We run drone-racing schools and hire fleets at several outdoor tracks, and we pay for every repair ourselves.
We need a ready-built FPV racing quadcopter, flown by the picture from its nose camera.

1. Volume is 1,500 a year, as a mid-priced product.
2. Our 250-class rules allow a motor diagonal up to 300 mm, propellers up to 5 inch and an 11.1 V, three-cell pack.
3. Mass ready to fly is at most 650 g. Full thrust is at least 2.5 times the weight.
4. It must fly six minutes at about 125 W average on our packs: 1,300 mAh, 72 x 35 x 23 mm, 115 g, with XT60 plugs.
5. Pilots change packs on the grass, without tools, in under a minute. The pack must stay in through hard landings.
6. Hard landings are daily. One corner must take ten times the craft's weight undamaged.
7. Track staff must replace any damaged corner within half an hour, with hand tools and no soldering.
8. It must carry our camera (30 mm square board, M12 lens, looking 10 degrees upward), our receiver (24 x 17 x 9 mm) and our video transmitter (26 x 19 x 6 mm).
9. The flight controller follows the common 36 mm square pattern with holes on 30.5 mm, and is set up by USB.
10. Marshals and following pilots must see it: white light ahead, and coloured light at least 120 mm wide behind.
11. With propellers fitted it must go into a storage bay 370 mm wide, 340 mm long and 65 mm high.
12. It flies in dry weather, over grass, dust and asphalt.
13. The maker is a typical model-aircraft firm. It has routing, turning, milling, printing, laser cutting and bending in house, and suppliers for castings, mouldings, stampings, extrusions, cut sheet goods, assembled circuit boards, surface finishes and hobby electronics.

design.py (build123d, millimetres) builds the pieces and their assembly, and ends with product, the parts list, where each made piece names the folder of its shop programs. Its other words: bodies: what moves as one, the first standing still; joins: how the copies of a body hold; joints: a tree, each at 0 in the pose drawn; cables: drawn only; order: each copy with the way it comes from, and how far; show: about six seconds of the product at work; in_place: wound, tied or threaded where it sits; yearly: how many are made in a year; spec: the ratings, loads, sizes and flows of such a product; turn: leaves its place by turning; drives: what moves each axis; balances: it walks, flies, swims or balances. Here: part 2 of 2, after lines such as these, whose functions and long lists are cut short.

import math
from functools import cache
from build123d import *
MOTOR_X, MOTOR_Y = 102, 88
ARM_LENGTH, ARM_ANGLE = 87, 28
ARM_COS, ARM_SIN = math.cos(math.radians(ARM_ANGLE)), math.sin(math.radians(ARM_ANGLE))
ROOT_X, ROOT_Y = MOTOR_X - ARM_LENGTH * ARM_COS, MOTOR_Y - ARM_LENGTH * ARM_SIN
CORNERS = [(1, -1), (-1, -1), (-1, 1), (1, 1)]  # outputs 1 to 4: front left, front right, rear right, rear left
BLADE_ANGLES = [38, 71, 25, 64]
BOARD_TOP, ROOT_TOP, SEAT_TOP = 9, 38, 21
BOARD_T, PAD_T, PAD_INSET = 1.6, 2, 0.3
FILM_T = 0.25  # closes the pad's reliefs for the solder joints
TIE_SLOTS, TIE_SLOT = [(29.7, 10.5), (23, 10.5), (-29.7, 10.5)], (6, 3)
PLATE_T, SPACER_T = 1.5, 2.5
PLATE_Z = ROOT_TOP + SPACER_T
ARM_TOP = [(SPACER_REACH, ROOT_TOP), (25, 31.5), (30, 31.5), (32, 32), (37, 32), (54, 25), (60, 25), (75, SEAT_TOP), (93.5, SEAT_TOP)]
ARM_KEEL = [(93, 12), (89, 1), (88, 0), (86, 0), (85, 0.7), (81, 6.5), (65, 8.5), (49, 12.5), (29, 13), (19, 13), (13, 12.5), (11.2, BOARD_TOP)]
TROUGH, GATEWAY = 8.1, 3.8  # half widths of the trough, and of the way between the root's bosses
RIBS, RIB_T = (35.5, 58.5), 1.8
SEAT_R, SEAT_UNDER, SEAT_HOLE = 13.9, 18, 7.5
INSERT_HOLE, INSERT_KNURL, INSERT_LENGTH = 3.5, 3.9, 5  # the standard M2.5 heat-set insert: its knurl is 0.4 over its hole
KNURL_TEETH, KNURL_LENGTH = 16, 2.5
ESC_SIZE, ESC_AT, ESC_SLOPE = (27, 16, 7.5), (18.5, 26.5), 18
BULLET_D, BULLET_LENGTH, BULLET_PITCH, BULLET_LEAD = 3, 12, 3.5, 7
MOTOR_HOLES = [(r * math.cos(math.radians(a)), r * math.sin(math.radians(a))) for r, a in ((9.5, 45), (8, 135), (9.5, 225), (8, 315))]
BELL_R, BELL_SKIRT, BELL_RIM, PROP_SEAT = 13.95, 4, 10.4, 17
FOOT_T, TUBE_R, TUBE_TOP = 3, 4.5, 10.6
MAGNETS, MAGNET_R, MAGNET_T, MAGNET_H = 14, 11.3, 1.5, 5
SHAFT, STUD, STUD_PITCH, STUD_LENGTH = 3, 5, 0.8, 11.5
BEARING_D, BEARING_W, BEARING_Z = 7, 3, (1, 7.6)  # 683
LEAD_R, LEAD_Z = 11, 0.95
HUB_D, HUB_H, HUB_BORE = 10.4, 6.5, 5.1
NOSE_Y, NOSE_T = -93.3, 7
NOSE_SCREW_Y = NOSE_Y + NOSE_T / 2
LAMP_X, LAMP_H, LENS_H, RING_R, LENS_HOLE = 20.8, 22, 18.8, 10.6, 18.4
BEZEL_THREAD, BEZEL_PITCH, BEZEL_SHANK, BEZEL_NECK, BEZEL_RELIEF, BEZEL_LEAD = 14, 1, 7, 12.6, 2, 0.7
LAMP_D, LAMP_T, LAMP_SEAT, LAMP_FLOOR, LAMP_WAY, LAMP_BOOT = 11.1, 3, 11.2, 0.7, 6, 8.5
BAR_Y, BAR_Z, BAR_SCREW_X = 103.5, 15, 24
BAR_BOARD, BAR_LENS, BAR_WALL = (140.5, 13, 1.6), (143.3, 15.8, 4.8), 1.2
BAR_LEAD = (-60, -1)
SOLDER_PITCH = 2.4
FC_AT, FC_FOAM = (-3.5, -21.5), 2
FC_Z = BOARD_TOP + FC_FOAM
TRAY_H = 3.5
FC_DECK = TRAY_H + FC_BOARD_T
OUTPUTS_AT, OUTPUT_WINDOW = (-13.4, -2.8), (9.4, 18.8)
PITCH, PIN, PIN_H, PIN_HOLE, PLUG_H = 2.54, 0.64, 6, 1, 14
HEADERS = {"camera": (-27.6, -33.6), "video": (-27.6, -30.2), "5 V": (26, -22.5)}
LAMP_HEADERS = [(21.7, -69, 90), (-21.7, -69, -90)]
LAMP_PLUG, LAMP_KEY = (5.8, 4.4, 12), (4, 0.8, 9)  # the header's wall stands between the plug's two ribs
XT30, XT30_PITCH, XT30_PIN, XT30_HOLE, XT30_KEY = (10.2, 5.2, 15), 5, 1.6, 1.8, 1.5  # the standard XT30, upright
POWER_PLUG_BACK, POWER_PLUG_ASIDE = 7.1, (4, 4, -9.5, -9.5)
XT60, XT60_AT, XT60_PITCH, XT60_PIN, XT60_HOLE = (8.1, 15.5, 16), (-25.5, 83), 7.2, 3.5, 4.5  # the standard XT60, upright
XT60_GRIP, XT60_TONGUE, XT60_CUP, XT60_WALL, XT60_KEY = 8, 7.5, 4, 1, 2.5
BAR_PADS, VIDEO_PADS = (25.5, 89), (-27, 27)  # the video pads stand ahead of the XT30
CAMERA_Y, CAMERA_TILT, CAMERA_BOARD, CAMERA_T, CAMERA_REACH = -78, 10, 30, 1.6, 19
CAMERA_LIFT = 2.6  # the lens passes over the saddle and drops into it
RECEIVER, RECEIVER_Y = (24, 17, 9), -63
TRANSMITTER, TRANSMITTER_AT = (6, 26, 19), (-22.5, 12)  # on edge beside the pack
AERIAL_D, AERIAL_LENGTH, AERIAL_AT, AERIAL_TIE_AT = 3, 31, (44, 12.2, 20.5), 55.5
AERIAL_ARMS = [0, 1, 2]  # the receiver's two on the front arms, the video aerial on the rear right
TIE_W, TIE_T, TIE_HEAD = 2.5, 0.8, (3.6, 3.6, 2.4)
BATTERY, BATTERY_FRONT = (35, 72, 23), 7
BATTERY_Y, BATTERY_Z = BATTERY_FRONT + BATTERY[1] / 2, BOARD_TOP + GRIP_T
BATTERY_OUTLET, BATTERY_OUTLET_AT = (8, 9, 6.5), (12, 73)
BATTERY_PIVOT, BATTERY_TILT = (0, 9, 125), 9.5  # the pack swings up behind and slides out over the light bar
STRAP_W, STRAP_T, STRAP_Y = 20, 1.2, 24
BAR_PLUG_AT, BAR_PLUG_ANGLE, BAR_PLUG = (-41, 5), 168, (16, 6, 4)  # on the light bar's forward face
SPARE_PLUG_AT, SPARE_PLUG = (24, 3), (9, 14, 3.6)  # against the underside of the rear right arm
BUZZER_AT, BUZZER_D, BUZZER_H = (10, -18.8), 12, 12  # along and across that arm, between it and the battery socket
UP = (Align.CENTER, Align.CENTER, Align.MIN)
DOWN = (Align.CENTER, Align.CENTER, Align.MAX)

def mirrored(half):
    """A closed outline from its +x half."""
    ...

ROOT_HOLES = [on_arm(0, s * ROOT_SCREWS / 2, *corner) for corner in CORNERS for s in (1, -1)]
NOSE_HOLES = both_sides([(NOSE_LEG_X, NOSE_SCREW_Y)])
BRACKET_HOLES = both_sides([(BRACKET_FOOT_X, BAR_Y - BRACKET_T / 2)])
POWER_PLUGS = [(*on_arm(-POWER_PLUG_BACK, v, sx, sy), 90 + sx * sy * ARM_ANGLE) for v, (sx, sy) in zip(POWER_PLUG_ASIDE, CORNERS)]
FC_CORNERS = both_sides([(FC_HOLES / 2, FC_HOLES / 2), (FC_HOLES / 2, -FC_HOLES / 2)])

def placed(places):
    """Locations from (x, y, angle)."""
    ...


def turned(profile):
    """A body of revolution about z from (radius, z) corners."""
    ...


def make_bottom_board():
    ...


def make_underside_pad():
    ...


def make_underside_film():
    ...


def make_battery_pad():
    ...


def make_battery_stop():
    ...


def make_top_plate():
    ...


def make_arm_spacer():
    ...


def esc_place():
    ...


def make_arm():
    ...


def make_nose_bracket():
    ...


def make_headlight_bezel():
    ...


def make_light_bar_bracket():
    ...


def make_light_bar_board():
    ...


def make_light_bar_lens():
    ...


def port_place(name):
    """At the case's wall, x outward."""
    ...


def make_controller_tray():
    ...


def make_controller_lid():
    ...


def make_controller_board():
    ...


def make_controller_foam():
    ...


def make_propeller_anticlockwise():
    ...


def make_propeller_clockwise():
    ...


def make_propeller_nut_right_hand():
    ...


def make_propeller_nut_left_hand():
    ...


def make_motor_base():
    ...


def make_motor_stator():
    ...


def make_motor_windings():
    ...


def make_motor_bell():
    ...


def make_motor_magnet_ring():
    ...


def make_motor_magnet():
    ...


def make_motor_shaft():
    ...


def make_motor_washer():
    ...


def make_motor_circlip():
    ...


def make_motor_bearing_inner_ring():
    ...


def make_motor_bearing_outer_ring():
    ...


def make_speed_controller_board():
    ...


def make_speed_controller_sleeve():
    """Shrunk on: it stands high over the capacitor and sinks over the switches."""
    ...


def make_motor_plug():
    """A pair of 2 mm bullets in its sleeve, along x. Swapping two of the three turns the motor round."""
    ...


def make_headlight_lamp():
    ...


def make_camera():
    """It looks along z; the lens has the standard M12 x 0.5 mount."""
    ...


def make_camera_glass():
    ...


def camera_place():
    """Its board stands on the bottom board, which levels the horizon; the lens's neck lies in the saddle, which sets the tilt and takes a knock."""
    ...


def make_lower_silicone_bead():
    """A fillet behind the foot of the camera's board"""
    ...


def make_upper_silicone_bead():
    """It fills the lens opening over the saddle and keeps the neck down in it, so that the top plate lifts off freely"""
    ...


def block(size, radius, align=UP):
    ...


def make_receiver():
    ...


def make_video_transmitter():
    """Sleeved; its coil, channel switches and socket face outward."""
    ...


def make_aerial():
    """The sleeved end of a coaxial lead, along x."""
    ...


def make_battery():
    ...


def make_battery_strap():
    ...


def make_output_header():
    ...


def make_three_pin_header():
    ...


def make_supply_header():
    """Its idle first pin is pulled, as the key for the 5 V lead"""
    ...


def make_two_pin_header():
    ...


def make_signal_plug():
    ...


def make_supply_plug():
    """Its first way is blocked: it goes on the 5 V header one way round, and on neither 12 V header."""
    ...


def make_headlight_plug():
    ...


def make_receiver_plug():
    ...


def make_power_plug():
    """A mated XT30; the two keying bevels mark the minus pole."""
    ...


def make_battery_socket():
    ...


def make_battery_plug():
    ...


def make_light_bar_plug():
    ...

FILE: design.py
def make_spare_power_plug():
    return block(SPARE_PLUG, 0.5, Align.CENTER)


def make_buzzer():
    """Its sound leaves by the hole in the top."""
    r = BUZZER_D / 2
    return turned([(0, 0), (r, 0), (r, BUZZER_H), (1, BUZZER_H), (1, BUZZER_H - 2), (0, BUZZER_H - 2)])


def cable_tie(loop, head):
    """Drawn tight round the (x, z) corners; its head stands at that place."""
    with BuildPart() as tie:
        with BuildSketch(Plane.XZ):
            Polygon(*loop, align=None)
            offset(amount=TIE_T)
            Polygon(*loop, align=None, mode=Mode.SUBTRACT)
        extrude(amount=TIE_W / 2, both=True)
        with Locations(head):
            Box(*TIE_HEAD, align=UP)
    return tie.part


def make_cable_tie():
    """It lies aslant round the second rib and the motor leads under it."""
    top, low = ARM_TOP[6][1], SEAT_UNDER - 2.4
    return cable_tie(mirrored([(4.8, low), (4.8, SEAT_UNDER), (2.8, top)]), Pos(0, 0, top))


def make_aerial_tie():
    """Round the aerial and the arm's side wall; x runs across the arm."""
    top, low, (_, side, z), r = ARM_TOP[6][1], 10.5, AERIAL_AT, AERIAL_D / 2
    loop = [(TROUGH, low), (11.4, low), (side + r, z - 0.4), (side + r, z + 0.7), (10.2, top), (TROUGH, top)]
    return cable_tie(loop, Location((TROUGH, 0, low + 2), (0, -90, 0)))


def make_transmitter_tie():
    """Round the transmitter, and through the strap's slot and the short slot beside it."""
    thick, _, height = TRANSMITTER
    low, top, inner = BOARD_TOP - BOARD_T - PAD_T - FILM_T, BOARD_TOP + height, TRANSMITTER_AT[0] + thick / 2 + 0.2
    outer = TIE_SLOTS[-1][0] + TIE_SLOT[1] / 2
    return cable_tie([(outer, low), (inner, low), (inner, top), (inner - thick - 0.2, top), (outer, BOARD_TOP)], Pos(TRANSMITTER_AT[0], 0, top))


# ---- Standard parts


def screw(d, length, head, key, key_depth):
    """From the head's (radius, z) corners."""
    with BuildPart() as body:
        add(turned([(0, -length), (d / 2 - 0.25, -length), (d / 2, 0.25 - length), *head, (0, head[-1][1])]))
        with BuildSketch(Plane.XY.offset(head[-1][1])):
            RegularPolygon(key / 2, 6, major_radius=False)
        extrude(amount=-key_depth, mode=Mode.SUBTRACT)
    return body.part


def cap_screw(d, length, head, key):
    return screw(d, length, [(d / 2, 0), (head / 2, 0), (head / 2, 0.9 * d), (head / 2 - 0.1 * d, d)], key, 0.55 * d)


def button_screw(d, length, head, key):
    return screw(d, length, [(d / 2, 0), (head / 2, 0), (head / 2, 0.1 * d), (0.4 * head, 0.36 * d), (0.4 * d, 0.55 * d)], key, 0.35 * d)


def countersunk_screw(d, length, head, key):
    return screw(d, length, [(d / 2, (d - head) / 2), (head / 2, 0)], key, 0.45 * d)


def make_frame_screw():
    return cap_screw(2.5, 6, 4.5, 2)


def make_top_plate_screw():
    return cap_screw(2.5, 8, 4.5, 2)


def make_motor_screw():
    return button_screw(3, 6, 5.7, 2)


def make_nose_screw():
    return button_screw(3, 8, 5.7, 2)


def make_case_screw():
    return countersunk_screw(2, 8, 4.48, 1.3)


def make_light_bar_screw():
    return button_screw(2.5, 6, 4.7, 1.5)


def make_threaded_insert():
    with BuildPart() as insert:
        Cylinder(INSERT_HOLE / 2, INSERT_LENGTH, align=DOWN)
        with BuildSketch():
            Polygon(*[Vector((INSERT_HOLE if k % 2 else INSERT_KNURL) / 2, 0).rotate(Axis.Z, 180 * k / KNURL_TEETH) for k in range(2 * KNURL_TEETH)], align=None)
        extrude(amount=-KNURL_LENGTH)
        Hole(2.5 / 2)
    return insert.part


# ---- Places

FLIP = Rot(180, 0, 0)
ARMS = [Location((sx * ROOT_X, sy * ROOT_Y, 0), (0, 0, math.degrees(math.atan2(sy * ARM_SIN, sx * ARM_COS)))) for sx, sy in CORNERS]
MOTORS = [arm * Pos(ARM_LENGTH, 0, SEAT_TOP) for arm in ARMS]
ROTORS = [Location((sx * MOTOR_X, sy * MOTOR_Y, SEAT_TOP), (0, 0, angle)) for (sx, sy), angle in zip(CORNERS, BLADE_ANGLES)]
CLOCKWISE, ANTICLOCKWISE = ROTORS[0::2], ROTORS[1::2]
NOSE = Location((0, NOSE_Y, BOARD_TOP), (90, 0, 0))
LAMPS = [NOSE * Pos(x, LAMP_H) for x in (LAMP_X, -LAMP_X)]
BAR = Location(Plane((0, BAR_Y, BAR_Z), x_dir=(-1, 0, 0), z_dir=(0, 1, 0)))
FC = Pos(*FC_AT, FC_Z)
OUTPUTS = [FC * Pos(OUTPUTS_AT[0], OUTPUTS_AT[1] + (k - 2.5) * PITCH, FC_DECK + PITCH) for k in (0, 1, 2, 3, 5)]  # motors 1 to 4, and 5 V on output 6
BULLETS = [arm * esc_place() * Pos(ESC_SIZE[0] / 2 + BULLET_LEAD, 0) for arm in ARMS]
BOARD_UNDER = BOARD_TOP - BOARD_T
SPARE_PLUG_PLACE = ARMS[2] * Pos(*SPARE_PLUG_AT, ARM_KEEL[8][1] - SPARE_PLUG[2] / 2)
BUZZER_PLACE = ARMS[2] * Pos(*BUZZER_AT, BOARD_TOP)
BAR_PLUG_PLACE = BAR * Location((*BAR_PLUG_AT, -BAR_PLUG[2] / 2), (0, 0, BAR_PLUG_ANGLE))
AERIALS = [ARMS[k] * Pos(AERIAL_AT[0], CORNERS[k][0] * AERIAL_AT[1], AERIAL_AT[2]) for k in AERIAL_ARMS]
ON_BOARD = Pos(0, 0, BOARD_TOP)
VIDEO_HEADERS = [HEADERS["camera"], HEADERS["video"]]

if __name__ == "__main__":
    arm, spacer, insert, tie = make_arm(), make_arm_spacer(), make_threaded_insert(), make_cable_tie()
    frame_screw, plate_screw, motor_screw = make_frame_screw(), make_top_plate_screw(), make_motor_screw()
    nose_screw, case_screw, bar_screw = make_nose_screw(), make_case_screw(), make_light_bar_screw()
    base, stator, windings, bell = make_motor_base(), make_motor_stator(), make_motor_windings(), make_motor_bell()
    magnet_ring, magnet, shaft, washer, circlip = make_motor_magnet_ring(), make_motor_magnet(), make_motor_shaft(), make_motor_washer(), make_motor_circlip()
    inner_ring, outer_ring = make_motor_bearing_inner_ring(), make_motor_bearing_outer_ring()
    prop_cw, prop_acw = make_propeller_clockwise(), make_propeller_anticlockwise()
    nut_left, nut_right = make_propeller_nut_left_hand(), make_propeller_nut_right_hand()
    esc_board, esc_sleeve, power_plug = make_speed_controller_board(), make_speed_controller_sleeve(), make_power_plug()
    bezel, lamp, lamp_header, lamp_plug = make_headlight_bezel(), make_headlight_lamp(), make_two_pin_header(), make_headlight_plug()
    signal_header, signal_plug, motor_plug = make_three_pin_header(), make_signal_plug(), make_motor_plug()
    aerial, aerial_tie = make_aerial(), make_aerial_tie()
    assembly = Compound(children=[
        Pos(0, 0, BOARD_UNDER) * make_bottom_board(),  # Bottom board-1
        Pos(0, 0, BOARD_UNDER - PAD_T) * make_underside_pad(),  # Underside pad-1
        Pos(0, 0, BOARD_UNDER - PAD_T - FILM_T) * make_underside_film(),  # Underside film-1
        Pos(0, 0, PLATE_Z) * make_top_plate(),  # Top plate-1
        *[place * arm for place in ARMS],  # Arm
        *[place * Pos(0, 0, ROOT_TOP) * spacer for place in ARMS],  # Arm spacer
        *[Pos(x, y, ROOT_TOP) * insert for x, y in ROOT_HOLES],  # Threaded insert
        *[Pos(x, y, BOARD_TOP) * FLIP * insert for x, y in ROOT_HOLES],  # Threaded insert
        *[Pos(x, y, BOARD_UNDER) * FLIP * frame_screw for x, y in ROOT_HOLES + BRACKET_HOLES],  # Frame screw, thread lock
        Pos(0, NOSE_SCREW_Y, PLATE_Z + PLATE_T) * frame_screw,  # Frame screw, thread lock-11
        *[Pos(x, y, PLATE_Z + PLATE_T) * plate_screw for x, y in ROOT_HOLES],  # Top plate screw, thread lock
        NOSE * make_nose_bracket(),  # Nose bracket-1
        *[Pos(x, y, BOARD_UNDER) * FLIP * nose_screw for x, y in NOSE_HOLES],  # Nose screw, thread lock
        *[place * bezel for place in LAMPS],  # Headlight bezel
        *[place * Pos(0, 0, LAMP_FLOOR) * lamp for place in LAMPS],  # Headlight lamp
        camera_place() * make_camera(),  # Camera-1
        camera_place() * Pos(0, 0, CAMERA_REACH - 0.8) * make_camera_glass(),  # Camera glass-1
        Pos(0, 0, 0) * make_lower_silicone_bead(),  # Lower silicone bead-1
        Pos(0, 0, 0) * make_upper_silicone_bead(),  # Upper silicone bead-1
        BAR * Pos(0, BOARD_TOP - BAR_Z) * make_light_bar_bracket(),  # Light bar bracket-1
        BAR * make_light_bar_board(),  # Light bar board-1
        BAR * make_light_bar_lens(),  # Light bar lens-1
        *[BAR * Pos(x, 0, BAR_BOARD[2]) * bar_screw for x in (BAR_SCREW_X, -BAR_SCREW_X)],  # Light bar screw, thread lock
        Pos(*FC_AT, BOARD_TOP) * make_controller_foam(),  # Controller foam-1
        FC * make_controller_tray(),  # Controller tray-1
        FC * Pos(0, 0, TRAY_H) * make_controller_board(),  # Flight controller board-1
        FC * make_controller_lid(),  # Controller lid-1
        *[FC * Pos(x, y) * FLIP * case_screw for x, y in FC_CORNERS],  # Case screw, thread lock
        FC * Pos(*OUTPUTS_AT, FC_DECK) * make_output_header(),  # Output header-1
        FC * port_place("receiver") * Pos(0.5, 0, FC_DECK) * make_receiver_plug(),  # Receiver plug-1
        *[place * base for place in MOTORS[1::2]],  # Motor base
        *[place * stator for place in MOTORS[1::2]],  # Motor stator
        *[place * windings for place in MOTORS[1::2]],  # Motor windings
        *[place * Pos(0, 0, z) * outer_ring for place in MOTORS[1::2] for z in BEARING_Z],  # Motor bearing outer ring
        *[place * Pos(0, 0, z) * inner_ring for place in ANTICLOCKWISE for z in BEARING_Z],  # Motor bearing inner ring
        *[place * shaft for place in ANTICLOCKWISE],  # Motor shaft
        *[place * washer for place in ANTICLOCKWISE],  # Motor washer
        *[place * circlip for place in ANTICLOCKWISE],  # Motor circlip
        *[place * bell for place in ANTICLOCKWISE],  # Motor bell
        *[place * magnet_ring for place in ANTICLOCKWISE],  # Motor magnet ring
        *[place * Rot(0, 0, k * 360 / MAGNETS) * magnet for place in ANTICLOCKWISE for k in range(MAGNETS)],  # Motor magnet
        *[place * base for place in MOTORS[0::2]],  # Motor base left-hand
        *[place * stator for place in MOTORS[0::2]],  # Motor stator left-hand
        *[place * windings for place in MOTORS[0::2]],  # Motor windings left-hand
        *[place * Pos(0, 0, z) * outer_ring for place in MOTORS[0::2] for z in BEARING_Z],  # Motor bearing outer ring left-hand
        *[place * Pos(0, 0, z) * inner_ring for place in CLOCKWISE for z in BEARING_Z],  # Motor bearing inner ring left-hand
        *[place * shaft for place in CLOCKWISE],  # Motor shaft left-hand
        *[place * washer for place in CLOCKWISE],  # Motor washer left-hand
        *[place * circlip for place in CLOCKWISE],  # Motor circlip left-hand
        *[place * bell for place in CLOCKWISE],  # Motor bell left-hand
        *[place * magnet_ring for place in CLOCKWISE],  # Motor magnet ring left-hand
        *[place * Rot(0, 0, k * 360 / MAGNETS) * magnet for place in CLOCKWISE for k in range(MAGNETS)],  # Motor magnet left-hand
        *[place * Pos(x, y, SEAT_UNDER - SEAT_TOP) * FLIP * motor_screw for place in MOTORS for x, y in MOTOR_HOLES],  # Motor screw, thread lock
        *[place * Pos(0, 0, PROP_SEAT) * prop_cw for place in CLOCKWISE],  # Propeller clockwise
        *[place * Pos(0, 0, PROP_SEAT) * prop_acw for place in ANTICLOCKWISE],  # Propeller anticlockwise
        *[place * Pos(0, 0, PROP_SEAT + HUB_H) * nut_left for place in CLOCKWISE],  # Propeller nut left-hand
        *[place * Pos(0, 0, PROP_SEAT + HUB_H) * nut_right for place in ANTICLOCKWISE],  # Propeller nut right-hand
        *[place * esc_place() * esc_board for place in ARMS],  # Speed controller board
        *[place * esc_place() * esc_sleeve for place in ARMS],  # Speed controller sleeve
        *[place * Pos(0, k * BULLET_PITCH) * motor_plug for place in BULLETS for k in (-1, 0, 1)],  # Motor plug
        *[place * Pos(RIBS[1], 0) * Rot(0, 0, 45) * tie for place in ARMS],  # Cable tie
        *[ON_BOARD * place * power_plug for place in placed(POWER_PLUGS[:2])],  # Front power plug
        *[ON_BOARD * place * power_plug for place in placed(POWER_PLUGS[2:])],  # Rear power plug
        *[ON_BOARD * Pos(x, y) * signal_header for x, y in VIDEO_HEADERS],  # Three-pin header
        *[place * signal_plug for place in OUTPUTS],  # Signal plug
        *[ON_BOARD * Pos(x, y, PITCH) * signal_plug for x, y in VIDEO_HEADERS],  # Signal plug
        ON_BOARD * Pos(*HEADERS["5 V"]) * make_supply_header(),  # Supply header-1
        ON_BOARD * Pos(*HEADERS["5 V"], PITCH) * make_supply_plug(),  # Supply plug-1
        *[ON_BOARD * place * lamp_header for place in placed(LAMP_HEADERS)],  # Two-pin header
        *[ON_BOARD * place * Pos(0, 0, PITCH) * lamp_plug for place in placed(LAMP_HEADERS)],  # Headlight plug
        ON_BOARD * Pos(0, RECEIVER_Y) * make_receiver(),  # Receiver-1
        ON_BOARD * Pos(*TRANSMITTER_AT) * make_video_transmitter(),  # Video transmitter-1
        Pos(0, TIE_SLOTS[-1][1]) * make_transmitter_tie(),  # Transmitter tie-1
        *[place * aerial for place in AERIALS[:2]],  # Receiver aerial
        AERIALS[2] * aerial,  # Video aerial-1
        *[ARMS[k] * Location((AERIAL_TIE_AT, 0), CORNERS[k][0] * 90) * aerial_tie for k in AERIAL_ARMS],  # Aerial tie
        ON_BOARD * make_battery_pad(),  # Battery pad-1
        ON_BOARD * Location((0, BATTERY_FRONT, 0), (90, 0, 0)) * make_battery_stop(),  # Battery stop-1
        Pos(0, BATTERY_Y, BATTERY_Z) * make_battery(),  # Battery-1
        Pos(0, STRAP_Y) * make_battery_strap(),  # Battery strap-1
        Pos(*XT60_AT, BOARD_TOP) * make_battery_socket(),  # Battery socket-1
        Pos(*XT60_AT, BOARD_TOP + XT60[2]) * make_battery_plug(),  # Battery plug-1
        BAR_PLUG_PLACE * make_light_bar_plug(),  # Light bar plug-1
        SPARE_PLUG_PLACE * make_spare_power_plug(),  # Spare power plug-1
        BUZZER_PLACE * make_buzzer(),  # Buzzer-1
    ])


# ---- Cables

RED, BLACK, WHITE, YELLOW = "#d8281e rubber", "black rubber", "white rubber", "#e8c820 rubber"
LOOM = [BLACK, RED, WHITE, "#5070c0 rubber", YELLOW, "#20b090 rubber", YELLOW, "#5070c0 rubber"]


def at(place, x=0, y=0, z=0):
    return (place * Pos(x, y, z)).position


def cable(d, finish, corners):
    """A cable along straight runs, bent at each corner as widely as the runs allow."""
    corners = [Vector(p) for p in corners]
    runs = [b - a for a, b in zip(corners, corners[1:])]
    turns = [0, *(math.tan(math.radians(a.get_angle(b)) / 2) for a, b in zip(runs, runs[1:])), 0]
    radii = [min(0.98 * run.length / max(turns[k] + turns[k + 1], 0.01), 12 * d) for k, run in enumerate(runs)]
    through = [(corners[0], runs[0])]
    for k in range(1, len(runs)):
        back = turns[k] * min(radii[k - 1], radii[k])
        through += [(corners[k] - runs[k - 1].normalized() * back, runs[k - 1]), (corners[k] + runs[k].normalized() * back, runs[k])]
    through.append((corners[-1], runs[-1]))
    spaced = [p for p, q in zip(through, through[1:]) if (p[0] - q[0]).length > 0.6 or p is through[0]] + through[-1:]
    if len(spaced) > 2 and (spaced[1][0] - spaced[0][0]).length < 0.6:
        del spaced[1]
    return {"d": d, "finish": finish, "through": [["frame", [round(c, 2) for c in p], [round(c, 3) for c in way.normalized()]] for p, way in spaced]}


def lead(d, colours, corners, last, first=None):
    """Wires side by side. last and first are the steps from pin to pin at its ends; the first colour takes the first pin."""
    corners, sides = [Vector(p) for p in corners], [Vector(last)]
    upright = [(b - a).length < abs(b.Z - a.Z) + 0.01 for a, b in zip(corners, corners[1:])]
    for k in reversed(range(len(corners) - 1)):
        before, after = corners[max(k - 1, 0)], corners[k + 1]
        side = sides[0] if upright[k] else Vector(before.Y - after.Y, after.X - before.X).normalized() * d
        sides.insert(0, side if side.dot(sides[0]) >= 0 else -side)
    if first:
        sides[:1 + upright[0]] = [Vector(first)] * (1 + upright[0])
    for k, beyond in ((1, 2), (-2, -3)):
        if upright[min(k + 1, 0)]:  # over a plug, the wire of the farthest pin arches highest
            sides[k] += Vector(0, 0, d * (corners[k] - corners[beyond]).normalized().dot(sides[k].normalized()))
    return [cable(d, colour, [p + side * (k - (len(colours) - 1) / 2) for p, side in zip(corners, sides)]) for k, colour in enumerate(colours)]


def drop(top, z):
    """The last two corners of a lead that comes down from height z into a plug's top."""
    return [(top.X, top.Y, z), top]


def step(place, x=0, y=0):
    return at(place, x, y) - at(place)


def plug_top(name):
    return Vector(*HEADERS[name], BOARD_TOP + PITCH + PLUG_H)


def arm_cables(k):
    """Motor, power and signal leads of one speed controller."""
    place, bullets, (sx, sy) = ARMS[k], BULLETS[k], CORNERS[k]
    esc, half, phases = place * esc_place(), ESC_SIZE[0] / 2, step(place, y=BULLET_PITCH)
    under, over = SEAT_UNDER - 1.2, SEAT_TOP + LEAD_Z
    motor = [at(place, ARM_LENGTH - LEAD_R, 0, over), at(place, 70, 0, over + 0.3), at(place, 64.3, 0, under), at(place, 56.5, 0, under), at(bullets, BULLET_LENGTH + 1.6), at(bullets, BULLET_LENGTH)]
    x, y, angle = POWER_PLUGS[k]
    socket, output = Vector(x, y, BOARD_TOP + XT30[2]), at(OUTPUTS[k], z=PLUG_H)
    signal = [at(esc, -half, 0, 2.4), at(esc, -half - 1.5, 0, 2.4), at(place, -1, 0, 37)]
    if sy < 0:
        power = [at(esc, -half), at(place, -POWER_PLUG_BACK, 0, 34), *drop(socket, socket.Z + 5)]
        signal += [at(place, -9, 0, 37), *([(5, -38, 34.5), (-4, output.Y - 1, 35)] if sx > 0 else [(-7, -39, 38.6), (-7, output.Y, 38.6)])]
    else:  # they turn forward beside the pack's way
        power = [at(esc, -half), at(place, -5, 0, 33), *drop(socket, socket.Z + 7)]
        signal += [at(place, -4.4, 0, 37), (sx * 21, 36, 37), (sx * 21, 14, 36), *([(-7, output.Y + 2, 38.3)] if sx > 0 else [(-1, -14, 35.5), (-3, output.Y, 35.5)])]
    return [
        *lead(1.5, [BLACK] * 3, motor, phases),
        *lead(1.5, [BLACK] * 3, [at(esc, half), at(bullets)], phases, phases),
        *lead(1.8, [BLACK, RED], power, step(Rot(0, 0, angle), XT30_PITCH)),
        *lead(1, [WHITE, RED, BLACK], signal + drop(output, 37.8), (-PITCH, 0, 0)),
    ]


def battery_cables():
    """They lie in a bow on the pack and come to the plug from ahead, so that two fingers reach its flanks and pull it."""
    (x, y), (plug_x, plug_y), cup = BATTERY_OUTLET_AT, XT60_AT, XT60_HOLE / 2
    z, start = BOARD_TOP + XT60[2] + XT60_GRIP + XT60_CUP / 2, x - BATTERY_OUTLET[0] / 2
    plus = [(start, y - 1.9, z), (plug_x, y - 7, z), (plug_x, plug_y - XT60_PITCH / 2 - cup, z)]
    minus = [(start, y + 1.9, z), (plug_x + 4.1, y - 3, z), (plug_x + 4.1, plug_y - 1, z), (plug_x + 1.2, plug_y + XT60_PITCH / 2 - 1.9, z)]
    return [cable(3.5, RED, plus), cable(3.5, BLACK, minus)]


def aerial_cables():
    """Each coaxial lead leaves the frame, passes under its arm and rises along the rear flank."""
    out = []
    for k, place in zip(AERIAL_ARMS, AERIALS):
        arm, (sx, sy), under = ARMS[k], CORNERS[k], ARM_KEEL[8][1] - 1.6
        if sy < 0:
            start = [(sx * RECEIVER[0] / 2, RECEIVER_Y - 1, under), (sx * 26, RECEIVER_Y - 1, under)]
        else:
            start = [(TRANSMITTER_AT[0] - TRANSMITTER[0] / 2, 22, under), (-32, 22, under), (-33, 32, under)]
        flank = [at(arm, u, sx * v, z) for u, v, z in ((16, -14, under), (16, 14.5, under), (22, 14.5, under + 2), (36, 13, AERIAL_AT[2]))]
        out.append(cable(1.1, BLACK, [*start, *flank, at(place)]))
    return out


def other_cables():
    camera, loom = at(camera_place(), -6, 3, -CAMERA_T - 3), at(FC * port_place("receiver"), 0.5, 0, FC_DECK + 1.45)
    receiver, sender = Vector(3, RECEIVER_Y + 4, BOARD_TOP + RECEIVER[2]), Vector(TRANSMITTER_AT[0], TRANSMITTER_AT[1] - 8, BOARD_TOP + TRANSMITTER[2])
    row, solder, bar = Vector(PITCH, 0, 0), Vector(SOLDER_PITCH, 0, 0), at(BAR, *BAR_LEAD)
    out = lead(1, [WHITE, RED, BLACK], [camera, at(camera_place(), -6, 3, -14), (-7, -40, 29), (-15, -35.3, 29), *drop(plug_top("camera"), 30.5)], row)
    out += lead(1, [YELLOW, RED, BLACK], [*drop(sender, 35)[::-1], (-25, -16, 35), *drop(plug_top("video"), 34)], row, (1.25, 0, 0))
    out += lead(1, [RED, BLACK], [*drop(plug_top("5 V") + row / 2, 34)[::-1], (10, -12, 33.5), (-6, -16, 33.5), *drop(at(OUTPUTS[4], z=PLUG_H) - row / 2, 38)], -row, row)
    out += lead(0.8, LOOM, [*drop(receiver, 26)[::-1], (3, -42, 26), loom + (-9, 0, 8), loom + (3.5, 0, 8), loom + (3.5, 0, 0), loom], (0, 1, 0))  # JST SH, 1 mm
    for place, (x, y, angle) in zip(LAMPS, LAMP_HEADERS):
        top = Vector(x, y, BOARD_TOP + PITCH + LAMP_PLUG[2])
        out += lead(1, [RED, BLACK], [at(place, z=LAMP_FLOOR - LAMP_BOOT), at(place, z=-12), (x, y - 6, 37), *drop(top, 37)], step(Rot(0, 0, angle), PITCH))
    # The light bar's leads and the spare lead are short and held at both ends, 18 and more below the blades
    inner, outer, poles = at(BAR_PLUG_PLACE, -BAR_PLUG[0] / 2), at(BAR_PLUG_PLACE, BAR_PLUG[0] / 2), step(BAR_PLUG_PLACE, y=2)  # JST PH, 2 mm
    out += lead(1.2, [RED, BLACK], [inner, at(BAR_PLUG_PLACE, -10.5), (30, 93, 17), *drop(Vector(*BAR_PADS, BOARD_TOP), 17)], -solder, poles)
    out += lead(1.2, [RED, BLACK], [outer, at(BAR_PLUG_PLACE, 13), (bar.X, BAR_Y - 10, 20), bar - (0, 6, 0), bar], -solder, poles)
    under_arm = [at(SPARE_PLUG_PLACE, y=SPARE_PLUG[1] / 2), at(SPARE_PLUG_PLACE, y=11), at(ARMS[2], 8, 14.5, 14.5)]
    out += lead(1, [RED, BLACK], [*under_arm, *drop(Vector(*VIDEO_PADS, BOARD_TOP) + row / 2, 14.5)], row)
    to_buzzer = [at(SPARE_PLUG_PLACE, y=-SPARE_PLUG[1] / 2), at(BUZZER_PLACE, SPARE_PLUG_AT[0] - BUZZER_AT[0], 0, 1.5), at(BUZZER_PLACE, BUZZER_D / 2, 0, 1.5)]
    out += lead(1, [RED, BLACK], to_buzzer, step(BUZZER_PLACE, y=1))
    return out


# ---- The product

MOTOR = "brushless outrunner motor 2204, 2300 KV, 12 A, M5 stud with {}-hand thread"
ESC = "speed controller, three-phase, 12 A, 16 A for 10 s, 2 to 3 cells, sleeved"
CAMERA = "CCD board camera, 700 lines, 12 V, M12 lens"
RED_ANODISED, BLACK_ANODISED, SMALL = "#d8403a anodised", "#202022 anodised", "black plastic"
ALUMINIUM = "aluminium 6061-T6"


def copies(name, numbers):
    return [f"{name}-{n}" for n in numbers]


def share(name, k, each):
    """The copies of a piece that belong to corner k."""
    return copies(name, range(k * each + 1, (k + 1) * each + 1))


def thread(male, d, pitch, start, end):
    return {"male": male, "d": d, "pitch": pitch, "from": list(start), "to": list(end)}


def made(folder, material, finish, **more):
    return {"folder": folder, "material": material, "finish": finish, **more}


def bought(name, material, finish, grams, **more):
    return {"bought": name, "material": material, "finish": finish, "grams": grams, **more}


def put(names, way=(0, 0, 1), travel=45):
    return {"put": names, "from": list(way), "travel": travel}


def motor_pieces(hand):
    """Two articles that differ in the stud: left-hand on the clockwise rotors, right-hand on the others."""
    name, stud = MOTOR.format(hand), thread(True, STUD, STUD_PITCH, (0, 0, PROP_SEAT + HUB_H - 1.5), (0, 0, PROP_SEAT + STUD_LENGTH))
    parts = {
        "base": bought(name, "aluminium 7075", BLACK_ANODISED, 3.6, threads=[thread(False, 3, 0.5, (x, y, 0), (x, y, FOOT_T)) for x, y in MOTOR_HOLES]),
        "stator": bought(name, "electrical steel", "#30503c paint", 5.2),
        "windings": bought(name, "copper", "copper", 5),
        "bearing outer ring": bought(name, "bearing steel", "steel", 0.35),
        "bearing inner ring": bought(name, "bearing steel", "steel", 0.15),
        "shaft": bought(name, "stainless steel", "steel", 1),
        "washer": bought(name, "brass", "brass", 0.02),
        "circlip": bought(name, "spring steel", "blackened steel", 0.1),
        "bell": bought(name, "aluminium 7075", BLACK_ANODISED, 3, threads=[{**stud, "hand": hand}]),
        "magnet ring": bought(name, "steel", "#2c2c2e paint", 4.8),
        "magnet": bought(name, "neodymium", "nickel", 0.25),
    }
    return {motor_piece(part, hand): entry for part, entry in parts.items()}


def motor_piece(part, hand):
    return f"Motor {part} left-hand" if hand == "left" else f"Motor {part}"


def motor_copies(k, parts, each=1):
    return [copy for part in parts for copy in share(motor_piece(part, HANDS[k]), k // 2, each)]


def motor_fixed(k):
    return motor_copies(k, ["base", "stator", "windings"]) + motor_copies(k, ["bearing outer ring"], 2)


def motor_turning(k):
    return motor_copies(k, ["bell", "magnet ring", "shaft", "washer", "circlip"]) + motor_copies(k, ["bearing inner ring"], 2) + motor_copies(k, ["magnet"], MAGNETS)


FOUR, TWO = range(1, 5), (1, 2)
BELOW, AHEAD, BEHIND = (0, 0, -1), (0, -1, 0), (0, 1, 0)
ROTOR_NAMES = ["front left rotor", "front right rotor", "rear right rotor", "rear left rotor"]
PROPELLERS = ["Propeller clockwise-1", "Propeller anticlockwise-1", "Propeller clockwise-2", "Propeller anticlockwise-2"]
NUTS = ["Propeller nut left-hand-1", "Propeller nut right-hand-1", "Propeller nut left-hand-2", "Propeller nut right-hand-2"]
SOLDERED = [*copies("Front power plug", TWO), *copies("Rear power plug", TWO), *copies("Three-pin header", TWO), "Supply header-1", *copies("Two-pin header", TWO), "Battery socket-1"]
SPIN, HANDS = [-1, 1, -1, 1], ["left", "right", "left", "right"]
AERIAL_NAMES = [*copies("Receiver aerial", TWO), "Video aerial-1"]

product = {
    "name": "FPV racing quadcopter, 250 class",
    "yearly": 1500,
    "balances": True,  # it flies
    "pieces": {
        "Bottom board": made("bottom_board", "FR4", "#18181a paint"),
        "Underside pad": made("underside_pad", "foam", "#2a2a2c foam"),
        "Underside film": made("underside_film", "PET", SMALL),
        "Battery pad": made("battery_pad", "rubber EPDM", "black rubber"),
        "Battery stop": made("battery_stop", "foam", "#2a2a2c foam"),
        "Top plate": made("top_plate", "phenolic laminate", "#4c4e52 plastic"),
        "Arm": made("arm", "PA6-GF30", "#343638 plastic"),
        "Arm spacer": made("arm_spacer", ALUMINIUM, RED_ANODISED),
        "Nose bracket": made("nose_bracket", ALUMINIUM, RED_ANODISED, threads=[thread(False, BEZEL_THREAD, BEZEL_PITCH, (x, LAMP_H, 0), (x, LAMP_H, -NOSE_T)) for x in (LAMP_X, -LAMP_X)]),
        "Headlight bezel": made("headlight_bezel", ALUMINIUM, BLACK_ANODISED, threads=[thread(True, BEZEL_THREAD, BEZEL_PITCH, (0, 0, -BEZEL_RELIEF), (0, 0, -BEZEL_SHANK))]),
        "Light bar bracket": made("light_bar_bracket", ALUMINIUM, RED_ANODISED),
        "Light bar board": made("light_bar_board", "FR4", "#b8babc paint"),
        "Light bar lens": made("light_bar_lens", "PC", "#3c4450 translucent plastic"),
        "Controller tray": made("controller_tray", ALUMINIUM, RED_ANODISED),
        "Controller lid": made("controller_lid", ALUMINIUM, RED_ANODISED),
        "Controller foam": made("controller_foam", "foam", "#2a2a2c foam"),
        "Flight controller board": made("flight_controller_board", "FR4", "#18181a paint"),
        "Propeller clockwise": made("propeller_clockwise", "PA6-GF30", "#4a4c50 plastic"),
        "Propeller anticlockwise": made("propeller_anticlockwise", "PA6-GF30", "#4a4c50 plastic"),
        "Propeller nut left-hand": made("propeller_nut_left", ALUMINIUM, BLACK_ANODISED),
        "Propeller nut right-hand": made("propeller_nut_right", ALUMINIUM, "aluminium"),
        **motor_pieces("right"),
        **motor_pieces("left"),
        "Speed controller board": bought(ESC, "FR4", "#1e5a32 paint", 9),
        "Speed controller sleeve": bought(ESC, "polyolefin", "#2c2c2e plastic", 1),
        "Motor plug": bought("bullet plug and socket, 2 mm, 20 A, sleeved", "brass", SMALL, 0.3),
        "Headlight lamp": bought("white LED lamp with lens and driver, 12 V 1 W", "PC", "#f6f4d2 plastic", 1),
        "Camera": bought(CAMERA, "ABS", "#262628 plastic", 11),
        "Camera glass": bought(CAMERA, "glass", "#3a3a52 plastic", 0.1),
        "Lower silicone bead": bought("silicone adhesive", "silicone", "black rubber", 0.4),
        "Upper silicone bead": bought("silicone adhesive sealant", "silicone", "black rubber", 0.3),
        "Receiver": bought("radio receiver 2.4 GHz, 6 channels, 5 V", "ABS", SMALL, 7),
        "Video transmitter": bought("video transmitter 5.8 GHz, 25 mW, 12 V, with supply voltage overlay, sleeved", "FR4", "#2c2c2e plastic", 8),
        "Receiver aerial": bought("aerial 2.4 GHz, sleeved, on a coaxial lead with U.FL plug", "PVC", SMALL, 0.5),
        "Video aerial": bought("sleeve dipole aerial 5.8 GHz, on a coaxial lead with U.FL plug", "PVC", SMALL, 0.8),
        "Battery": bought("lithium polymer battery pack, 3 cells, 11.1 V 1.3 Ah 50C", "lithium polymer", "#66686c plastic", 115),
        "Battery strap": bought("hook-and-loop strap 20 x 200", "fabric", "black fabric", 3),
        "Battery socket": bought("XT60 male half, upright board type, 60 A", "PA6", "#f0b450 plastic", 3.5),
        "Battery plug": bought("XT60 female half, 60 A", "PA6", "#f0b450 plastic", 3.5),
        # Where a name says plug and socket, the mated pair is one piece
        "Front power plug": bought("XT30 plug and socket, upright board type, 30 A, red", "PA6", "#c0281e plastic", 1.8),
        "Rear power plug": bought("XT30 plug and socket, upright board type, 30 A, black", "PA6", SMALL, 1.8),
        "Spare power plug": bought("JST RCY plug and socket, 2 pins, 3 A", "PA6", "#c0281e plastic", 0.8),
        "Buzzer": bought("low-voltage buzzer for 3 cells, 12 mm, sounds at 10.5 V", "ABS", SMALL, 2.6),
        "Light bar plug": bought("JST PH in-line plug and socket, 2 pins, 2 A", "PA6", "white plastic", 0.6),
        "Receiver plug": bought("JST SH socket and plug, 8 pins", "PA6", "#e6e0c8 plastic", 0.3),
        "Output header": bought("pin header 3 x 6, 2.54 mm", "PBT", SMALL, 1.2),
        "Three-pin header": bought("pin header 1 x 3, 2.54 mm", "PBT", SMALL, 0.2),
        "Supply header": bought("pin header 1 x 3, 2.54 mm, pin 1 left out", "PBT", SMALL, 0.15),
        "Supply plug": bought("servo plug, 3 ways, 2.54 mm, keying plug in way 1", "PA6", SMALL, 0.4),
        "Two-pin header": bought("keyed pin header with friction lock, 1 x 2, 2.54 mm", "PBT", SMALL, 0.2),
        "Signal plug": bought("servo plug, 3 pins, 2.54 mm", "PA6", SMALL, 0.4),
        "Headlight plug": bought("keyed crimp plug for a friction lock, 2 pins, 2.54 mm", "PA6", "white plastic", 0.3),
        **{name: bought("cable tie 2.5 x 100, nylon", "PA6", SMALL, 0.15) for name in ("Cable tie", "Aerial tie", "Transmitter tie")},
        "Threaded insert": {"bought": "INSERT M2.5x5"},
        # The thread lock is a dry patch, which spares the lens. M2 take 0.2 N m, M2.5 and the motor screws 0.4, the nose screws 0.8, the propeller nuts 1
        "Frame screw, thread lock": {"bought": "ISO4762 M2.5x6", "finish": "blackened steel"},
        "Top plate screw, thread lock": {"bought": "ISO4762 M2.5x8", "finish": "blackened steel"},
        "Motor screw, thread lock": {"bought": "ISO7380 M3x6", "finish": "blackened steel"},
        "Nose screw, thread lock": {"bought": "ISO7380 M3x8", "finish": "blackened steel"},
        "Case screw, thread lock": {"bought": "ISO10642 M2x8"},
        "Light bar screw, thread lock": {"bought": "ISO7380 M2.5x6"},
    },
    "bodies": {"frame": ["Bottom board-1"], **{name: [*motor_turning(k), PROPELLERS[k], NUTS[k]] for k, name in enumerate(ROTOR_NAMES)}},

    "joins": [
        *([name, "Bottom board-1", "glue"] for name in ("Underside pad-1", "Battery pad-1", "Battery stop-1")),  # self-adhesive
        ["Underside film-1", "Underside pad-1", "glue"],  # self-adhesive
        *([name, "Bottom board-1", "solder"] for name in SOLDERED),
        *([f"Threaded insert-{n + 1}", f"Arm-{n % 8 // 2 + 1}", "press"] for n in range(16)),  # knurled and set with heat
        *([f"Speed controller sleeve-{n}", f"Arm-{n}", "glue"] for n in FOUR),  # stowed on double-sided tape
        *([f"Speed controller board-{n}", f"Speed controller sleeve-{n}", "press"] for n in FOUR),  # shrunk on
        *([f"Cable tie-{n}", f"Arm-{n}", "tie"] for n in FOUR),
        *([f"Aerial tie-{k + 1}", other, "tie"] for k, name in zip(AERIAL_ARMS, AERIAL_NAMES) for other in (f"Arm-{k + 1}", name)),
        *(["Transmitter tie-1", other, "tie"] for other in ("Video transmitter-1", "Underside film-1")),
        *([f"Headlight bezel-{n}", "Nose bracket-1", "glue"] for n in TWO),  # screwed in with thread lock
        *([f"Headlight lamp-{n}", f"Headlight bezel-{n}", "glue"] for n in TWO),
        # Plugs hold by their spring contacts and pull off by hand
        ["Battery plug-1", "Battery socket-1", "press"],
        *([f"Headlight plug-{n}", f"Two-pin header-{n}", "press"] for n in TWO),
        *([f"Signal plug-{n}", "Output header-1", "press"] for n in range(1, 6)),
        *([f"Signal plug-{n + 5}", f"Three-pin header-{n}", "press"] for n in TWO),
        ["Supply plug-1", "Supply header-1", "press"],
        ["Output header-1", "Flight controller board-1", "solder"],
        ["Receiver plug-1", "Flight controller board-1", "solder"],
        ["Light bar lens-1", "Light bar board-1", "glue"],
        ["Camera glass-1", "Camera-1", "glue"],
        ["Lower silicone bead-1", "Bottom board-1", "glue"],
        ["Lower silicone bead-1", "Camera-1", "glue"],
        ["Upper silicone bead-1", "Camera-1", "glue"],
        ["Upper silicone bead-1", "Nose bracket-1", "glue"],
        # Double-sided tape, which peels off
        ["Controller foam-1", "Bottom board-1", "glue"],
        ["Controller tray-1", "Controller foam-1", "glue"],
        ["Receiver-1", "Bottom board-1", "glue"],
        ["Buzzer-1", "Bottom board-1", "glue"],
        ["Light bar plug-1", "Light bar board-1", "glue"],
        ["Spare power plug-1", "Arm-3", "glue"],
        # The strap runs through the slots, round pack, board, pad and film, and closes by hook and loop
        ["Battery strap-1", "Battery-1", "tie"],
        ["Battery strap-1", "Underside pad-1", "tie"],
    ],
    "joints": [{"name": name, "type": "hinge", "on": "frame", "moves": name, "at": list(at(place, z=PROP_SEAT)), "axis": [0, 0, 1]} for name, place in zip(ROTOR_NAMES, ROTORS)],
    # Direct drive, 2300 rpm a volt: 0.05 N m at 12 A, 0.065 in a burst of 16 A. The speed is unloaded at 11.1 V; a propeller holds it to about 20,600 rpm, at 10 A and 4.4 N.
    "drives": [{"joint": name, "by": motor_copies(k, ["stator", "magnet ring"]), "rated": 0.05, "peak": 0.065, "speed": 25500 * 6, "brake": False} for k, name in enumerate(ROTOR_NAMES)],
    # Battery rail, 11.1 V (12.6 full): 10 A in a hover, 40 A at full throttle, 64 A while all four rotors speed up, for under a second.
    #   Pack (65 A), two 14 AWG leads, XT60 (60 A without a break, more in bursts), and the pours of the bottom board, which are laid for the 64 A.
    #   Pulling the XT60 is the hard stop; the transmitter's stick disarms. The pack has no fuse or protection board, and is charged outside the craft.
    #   The video transmitter runs on this rail and writes its voltage into the pilot's view: land at 10.5 V, and unplug.
    #   Each motor, 10 A and 16 A at peak: XT30, 20 AWG pair, its speed controller, three phase leads with bullet plugs. No brakes or encoders: the idle phase gives the angle.
    #   Resettable fuse of 0.5 A: headlights, 2 x 0.09 A, on keyed two-pin headers. Of 0.2 A: light bar, 0.07 A, on a soldered lead with an in-line plug.
    #   Of 1.5 A: camera, 0.07 A, and video transmitter, 0.1 A, on three-pin headers that the video track joins; buzzer, 0.03 A, on the spare lead, which can carry 1 A.
    #   Plus is the middle pin of every three-pin header, so a plug that is turned round reverses no supply.
    # 5 V rail, 0.12 A: 78M05 on the bottom board, keyed lead to output 6 of the flight controller, and on through the eight-wire loom to the receiver.
    # 3.3 V rail, 0.05 A: regulator on the flight controller, for processor, gyroscope and memory. Outputs 1 to 4 reach the speed controllers by three-wire leads.
    "cables": [*(wire for k in range(4) for wire in arm_cables(k)), *battery_cables(), *aerial_cables(), *other_cables()],
    "order": [
        {"put": ["Bottom board-1"]},
        put(SOLDERED),
        put(["Underside pad-1"], BELOW),
        put(["Underside film-1"], BELOW),
        *(step for k in range(4) for step in (
            # The hot tip stops on the boss's end, and leaves each insert flush
            {"group": f"arm {k + 1}", "steps": [{"put": [f"Arm-{k + 1}"]}, put(share("Threaded insert", k, 2)), put(share("Threaded insert", k + 4, 2), BELOW)]},
            put([f"@arm {k + 1}"], travel=60),
            put(share("Frame screw, thread lock", k, 2), BELOW),
        )),
        {"group": "light bar", "steps": [{"put": ["Light bar bracket-1"]}, put(["Light bar board-1"], BEHIND), put(copies("Light bar screw, thread lock", TWO), BEHIND), put(["Light bar lens-1"], BEHIND)]},
        put(["@light bar"]),
        put(copies("Frame screw, thread lock", (9, 10)), BELOW),
        {"group": "nose", "steps": [{"put": ["Nose bracket-1"]}, put(copies("Headlight bezel", TWO), AHEAD), put(copies("Headlight lamp", TWO), AHEAD)]},
        put(["@nose"], AHEAD),
        put(copies("Nose screw, thread lock", TWO), BELOW),
        *(step for k in range(4) for step in (
            put(motor_fixed(k) + motor_turning(k)),
            put(share("Motor screw, thread lock", k, 4), BELOW),
            put([f"Speed controller board-{k + 1}", f"Speed controller sleeve-{k + 1}"]),
            put(share("Motor plug", k, 3), BELOW),
        )),
        {"put": ["Camera-1", "Camera glass-1"], "path": [[0, 0, CAMERA_LIFT], [0, 13, 0], [0, 0, 45]]},
        {"put": ["Lower silicone bead-1", "Upper silicone bead-1"], "in_place": "poured"},
        {"group": "flight controller", "steps": [
            {"put": ["Flight controller board-1"]},
            put(["Output header-1", "Receiver plug-1"]),
            put(["Controller lid-1"]),
            put(["Controller tray-1"], BELOW),
            put(copies("Case screw, thread lock", FOUR), BELOW),
            put(["Controller foam-1"], BELOW),
        ]},
        put(["@flight controller"]),
        put(["Battery pad-1"]),
        put(["Battery stop-1"]),
        put(["Receiver-1", "Video transmitter-1", "Buzzer-1"]),
        *(put([name], step(ARMS[k], y=CORNERS[k][0]), 8) for k, name in zip(AERIAL_ARMS, AERIAL_NAMES)),
        {"put": ["Transmitter tie-1", *copies("Aerial tie", (1, 2, 3))], "in_place": "tied"},
        *(put([f"Signal plug-{n}"]) for n in range(1, 8)),
        put(["Supply plug-1", *copies("Headlight plug", TWO)]),
        put(["Light bar plug-1"]),
        put(["Spare power plug-1"], BELOW),
        put(copies("Arm spacer", FOUR)),
        put(["Top plate-1"]),
        put([*copies("Top plate screw, thread lock", range(1, 9)), "Frame screw, thread lock-11"]),
        # Set-up by USB and the check of each motor's sense come here, with the pack outside and the propellers off
        {"put": copies("Cable tie", FOUR), "in_place": "tied"},
        put(PROPELLERS),  # each checked on a balancer
        put(NUTS),
        {**put(["Battery-1"], step(Rot(BATTERY_TILT, 0, 0), y=1), 100), "turn": {"at": list(BATTERY_PIVOT), "axis": [1, 0, 0], "angle": BATTERY_TILT}},
        {"put": ["Battery strap-1"], "in_place": "threaded"},
        put(["Battery plug-1"]),
    ],
    "show": [
        {"light": True, "seconds": 0.5},
        {"move": {name: way * 360 for name, way in zip(ROTOR_NAMES, SPIN)}, "seconds": 1.5},
        {"move": {name: way * 3240 for name, way in zip(ROTOR_NAMES, SPIN)}, "seconds": 4, "steady": True},
    ],
    "spec": {"size": [None, None, 56], "grams": 541, "volts": 11.1, "watts": 125, "run_hours": 0.1},
}
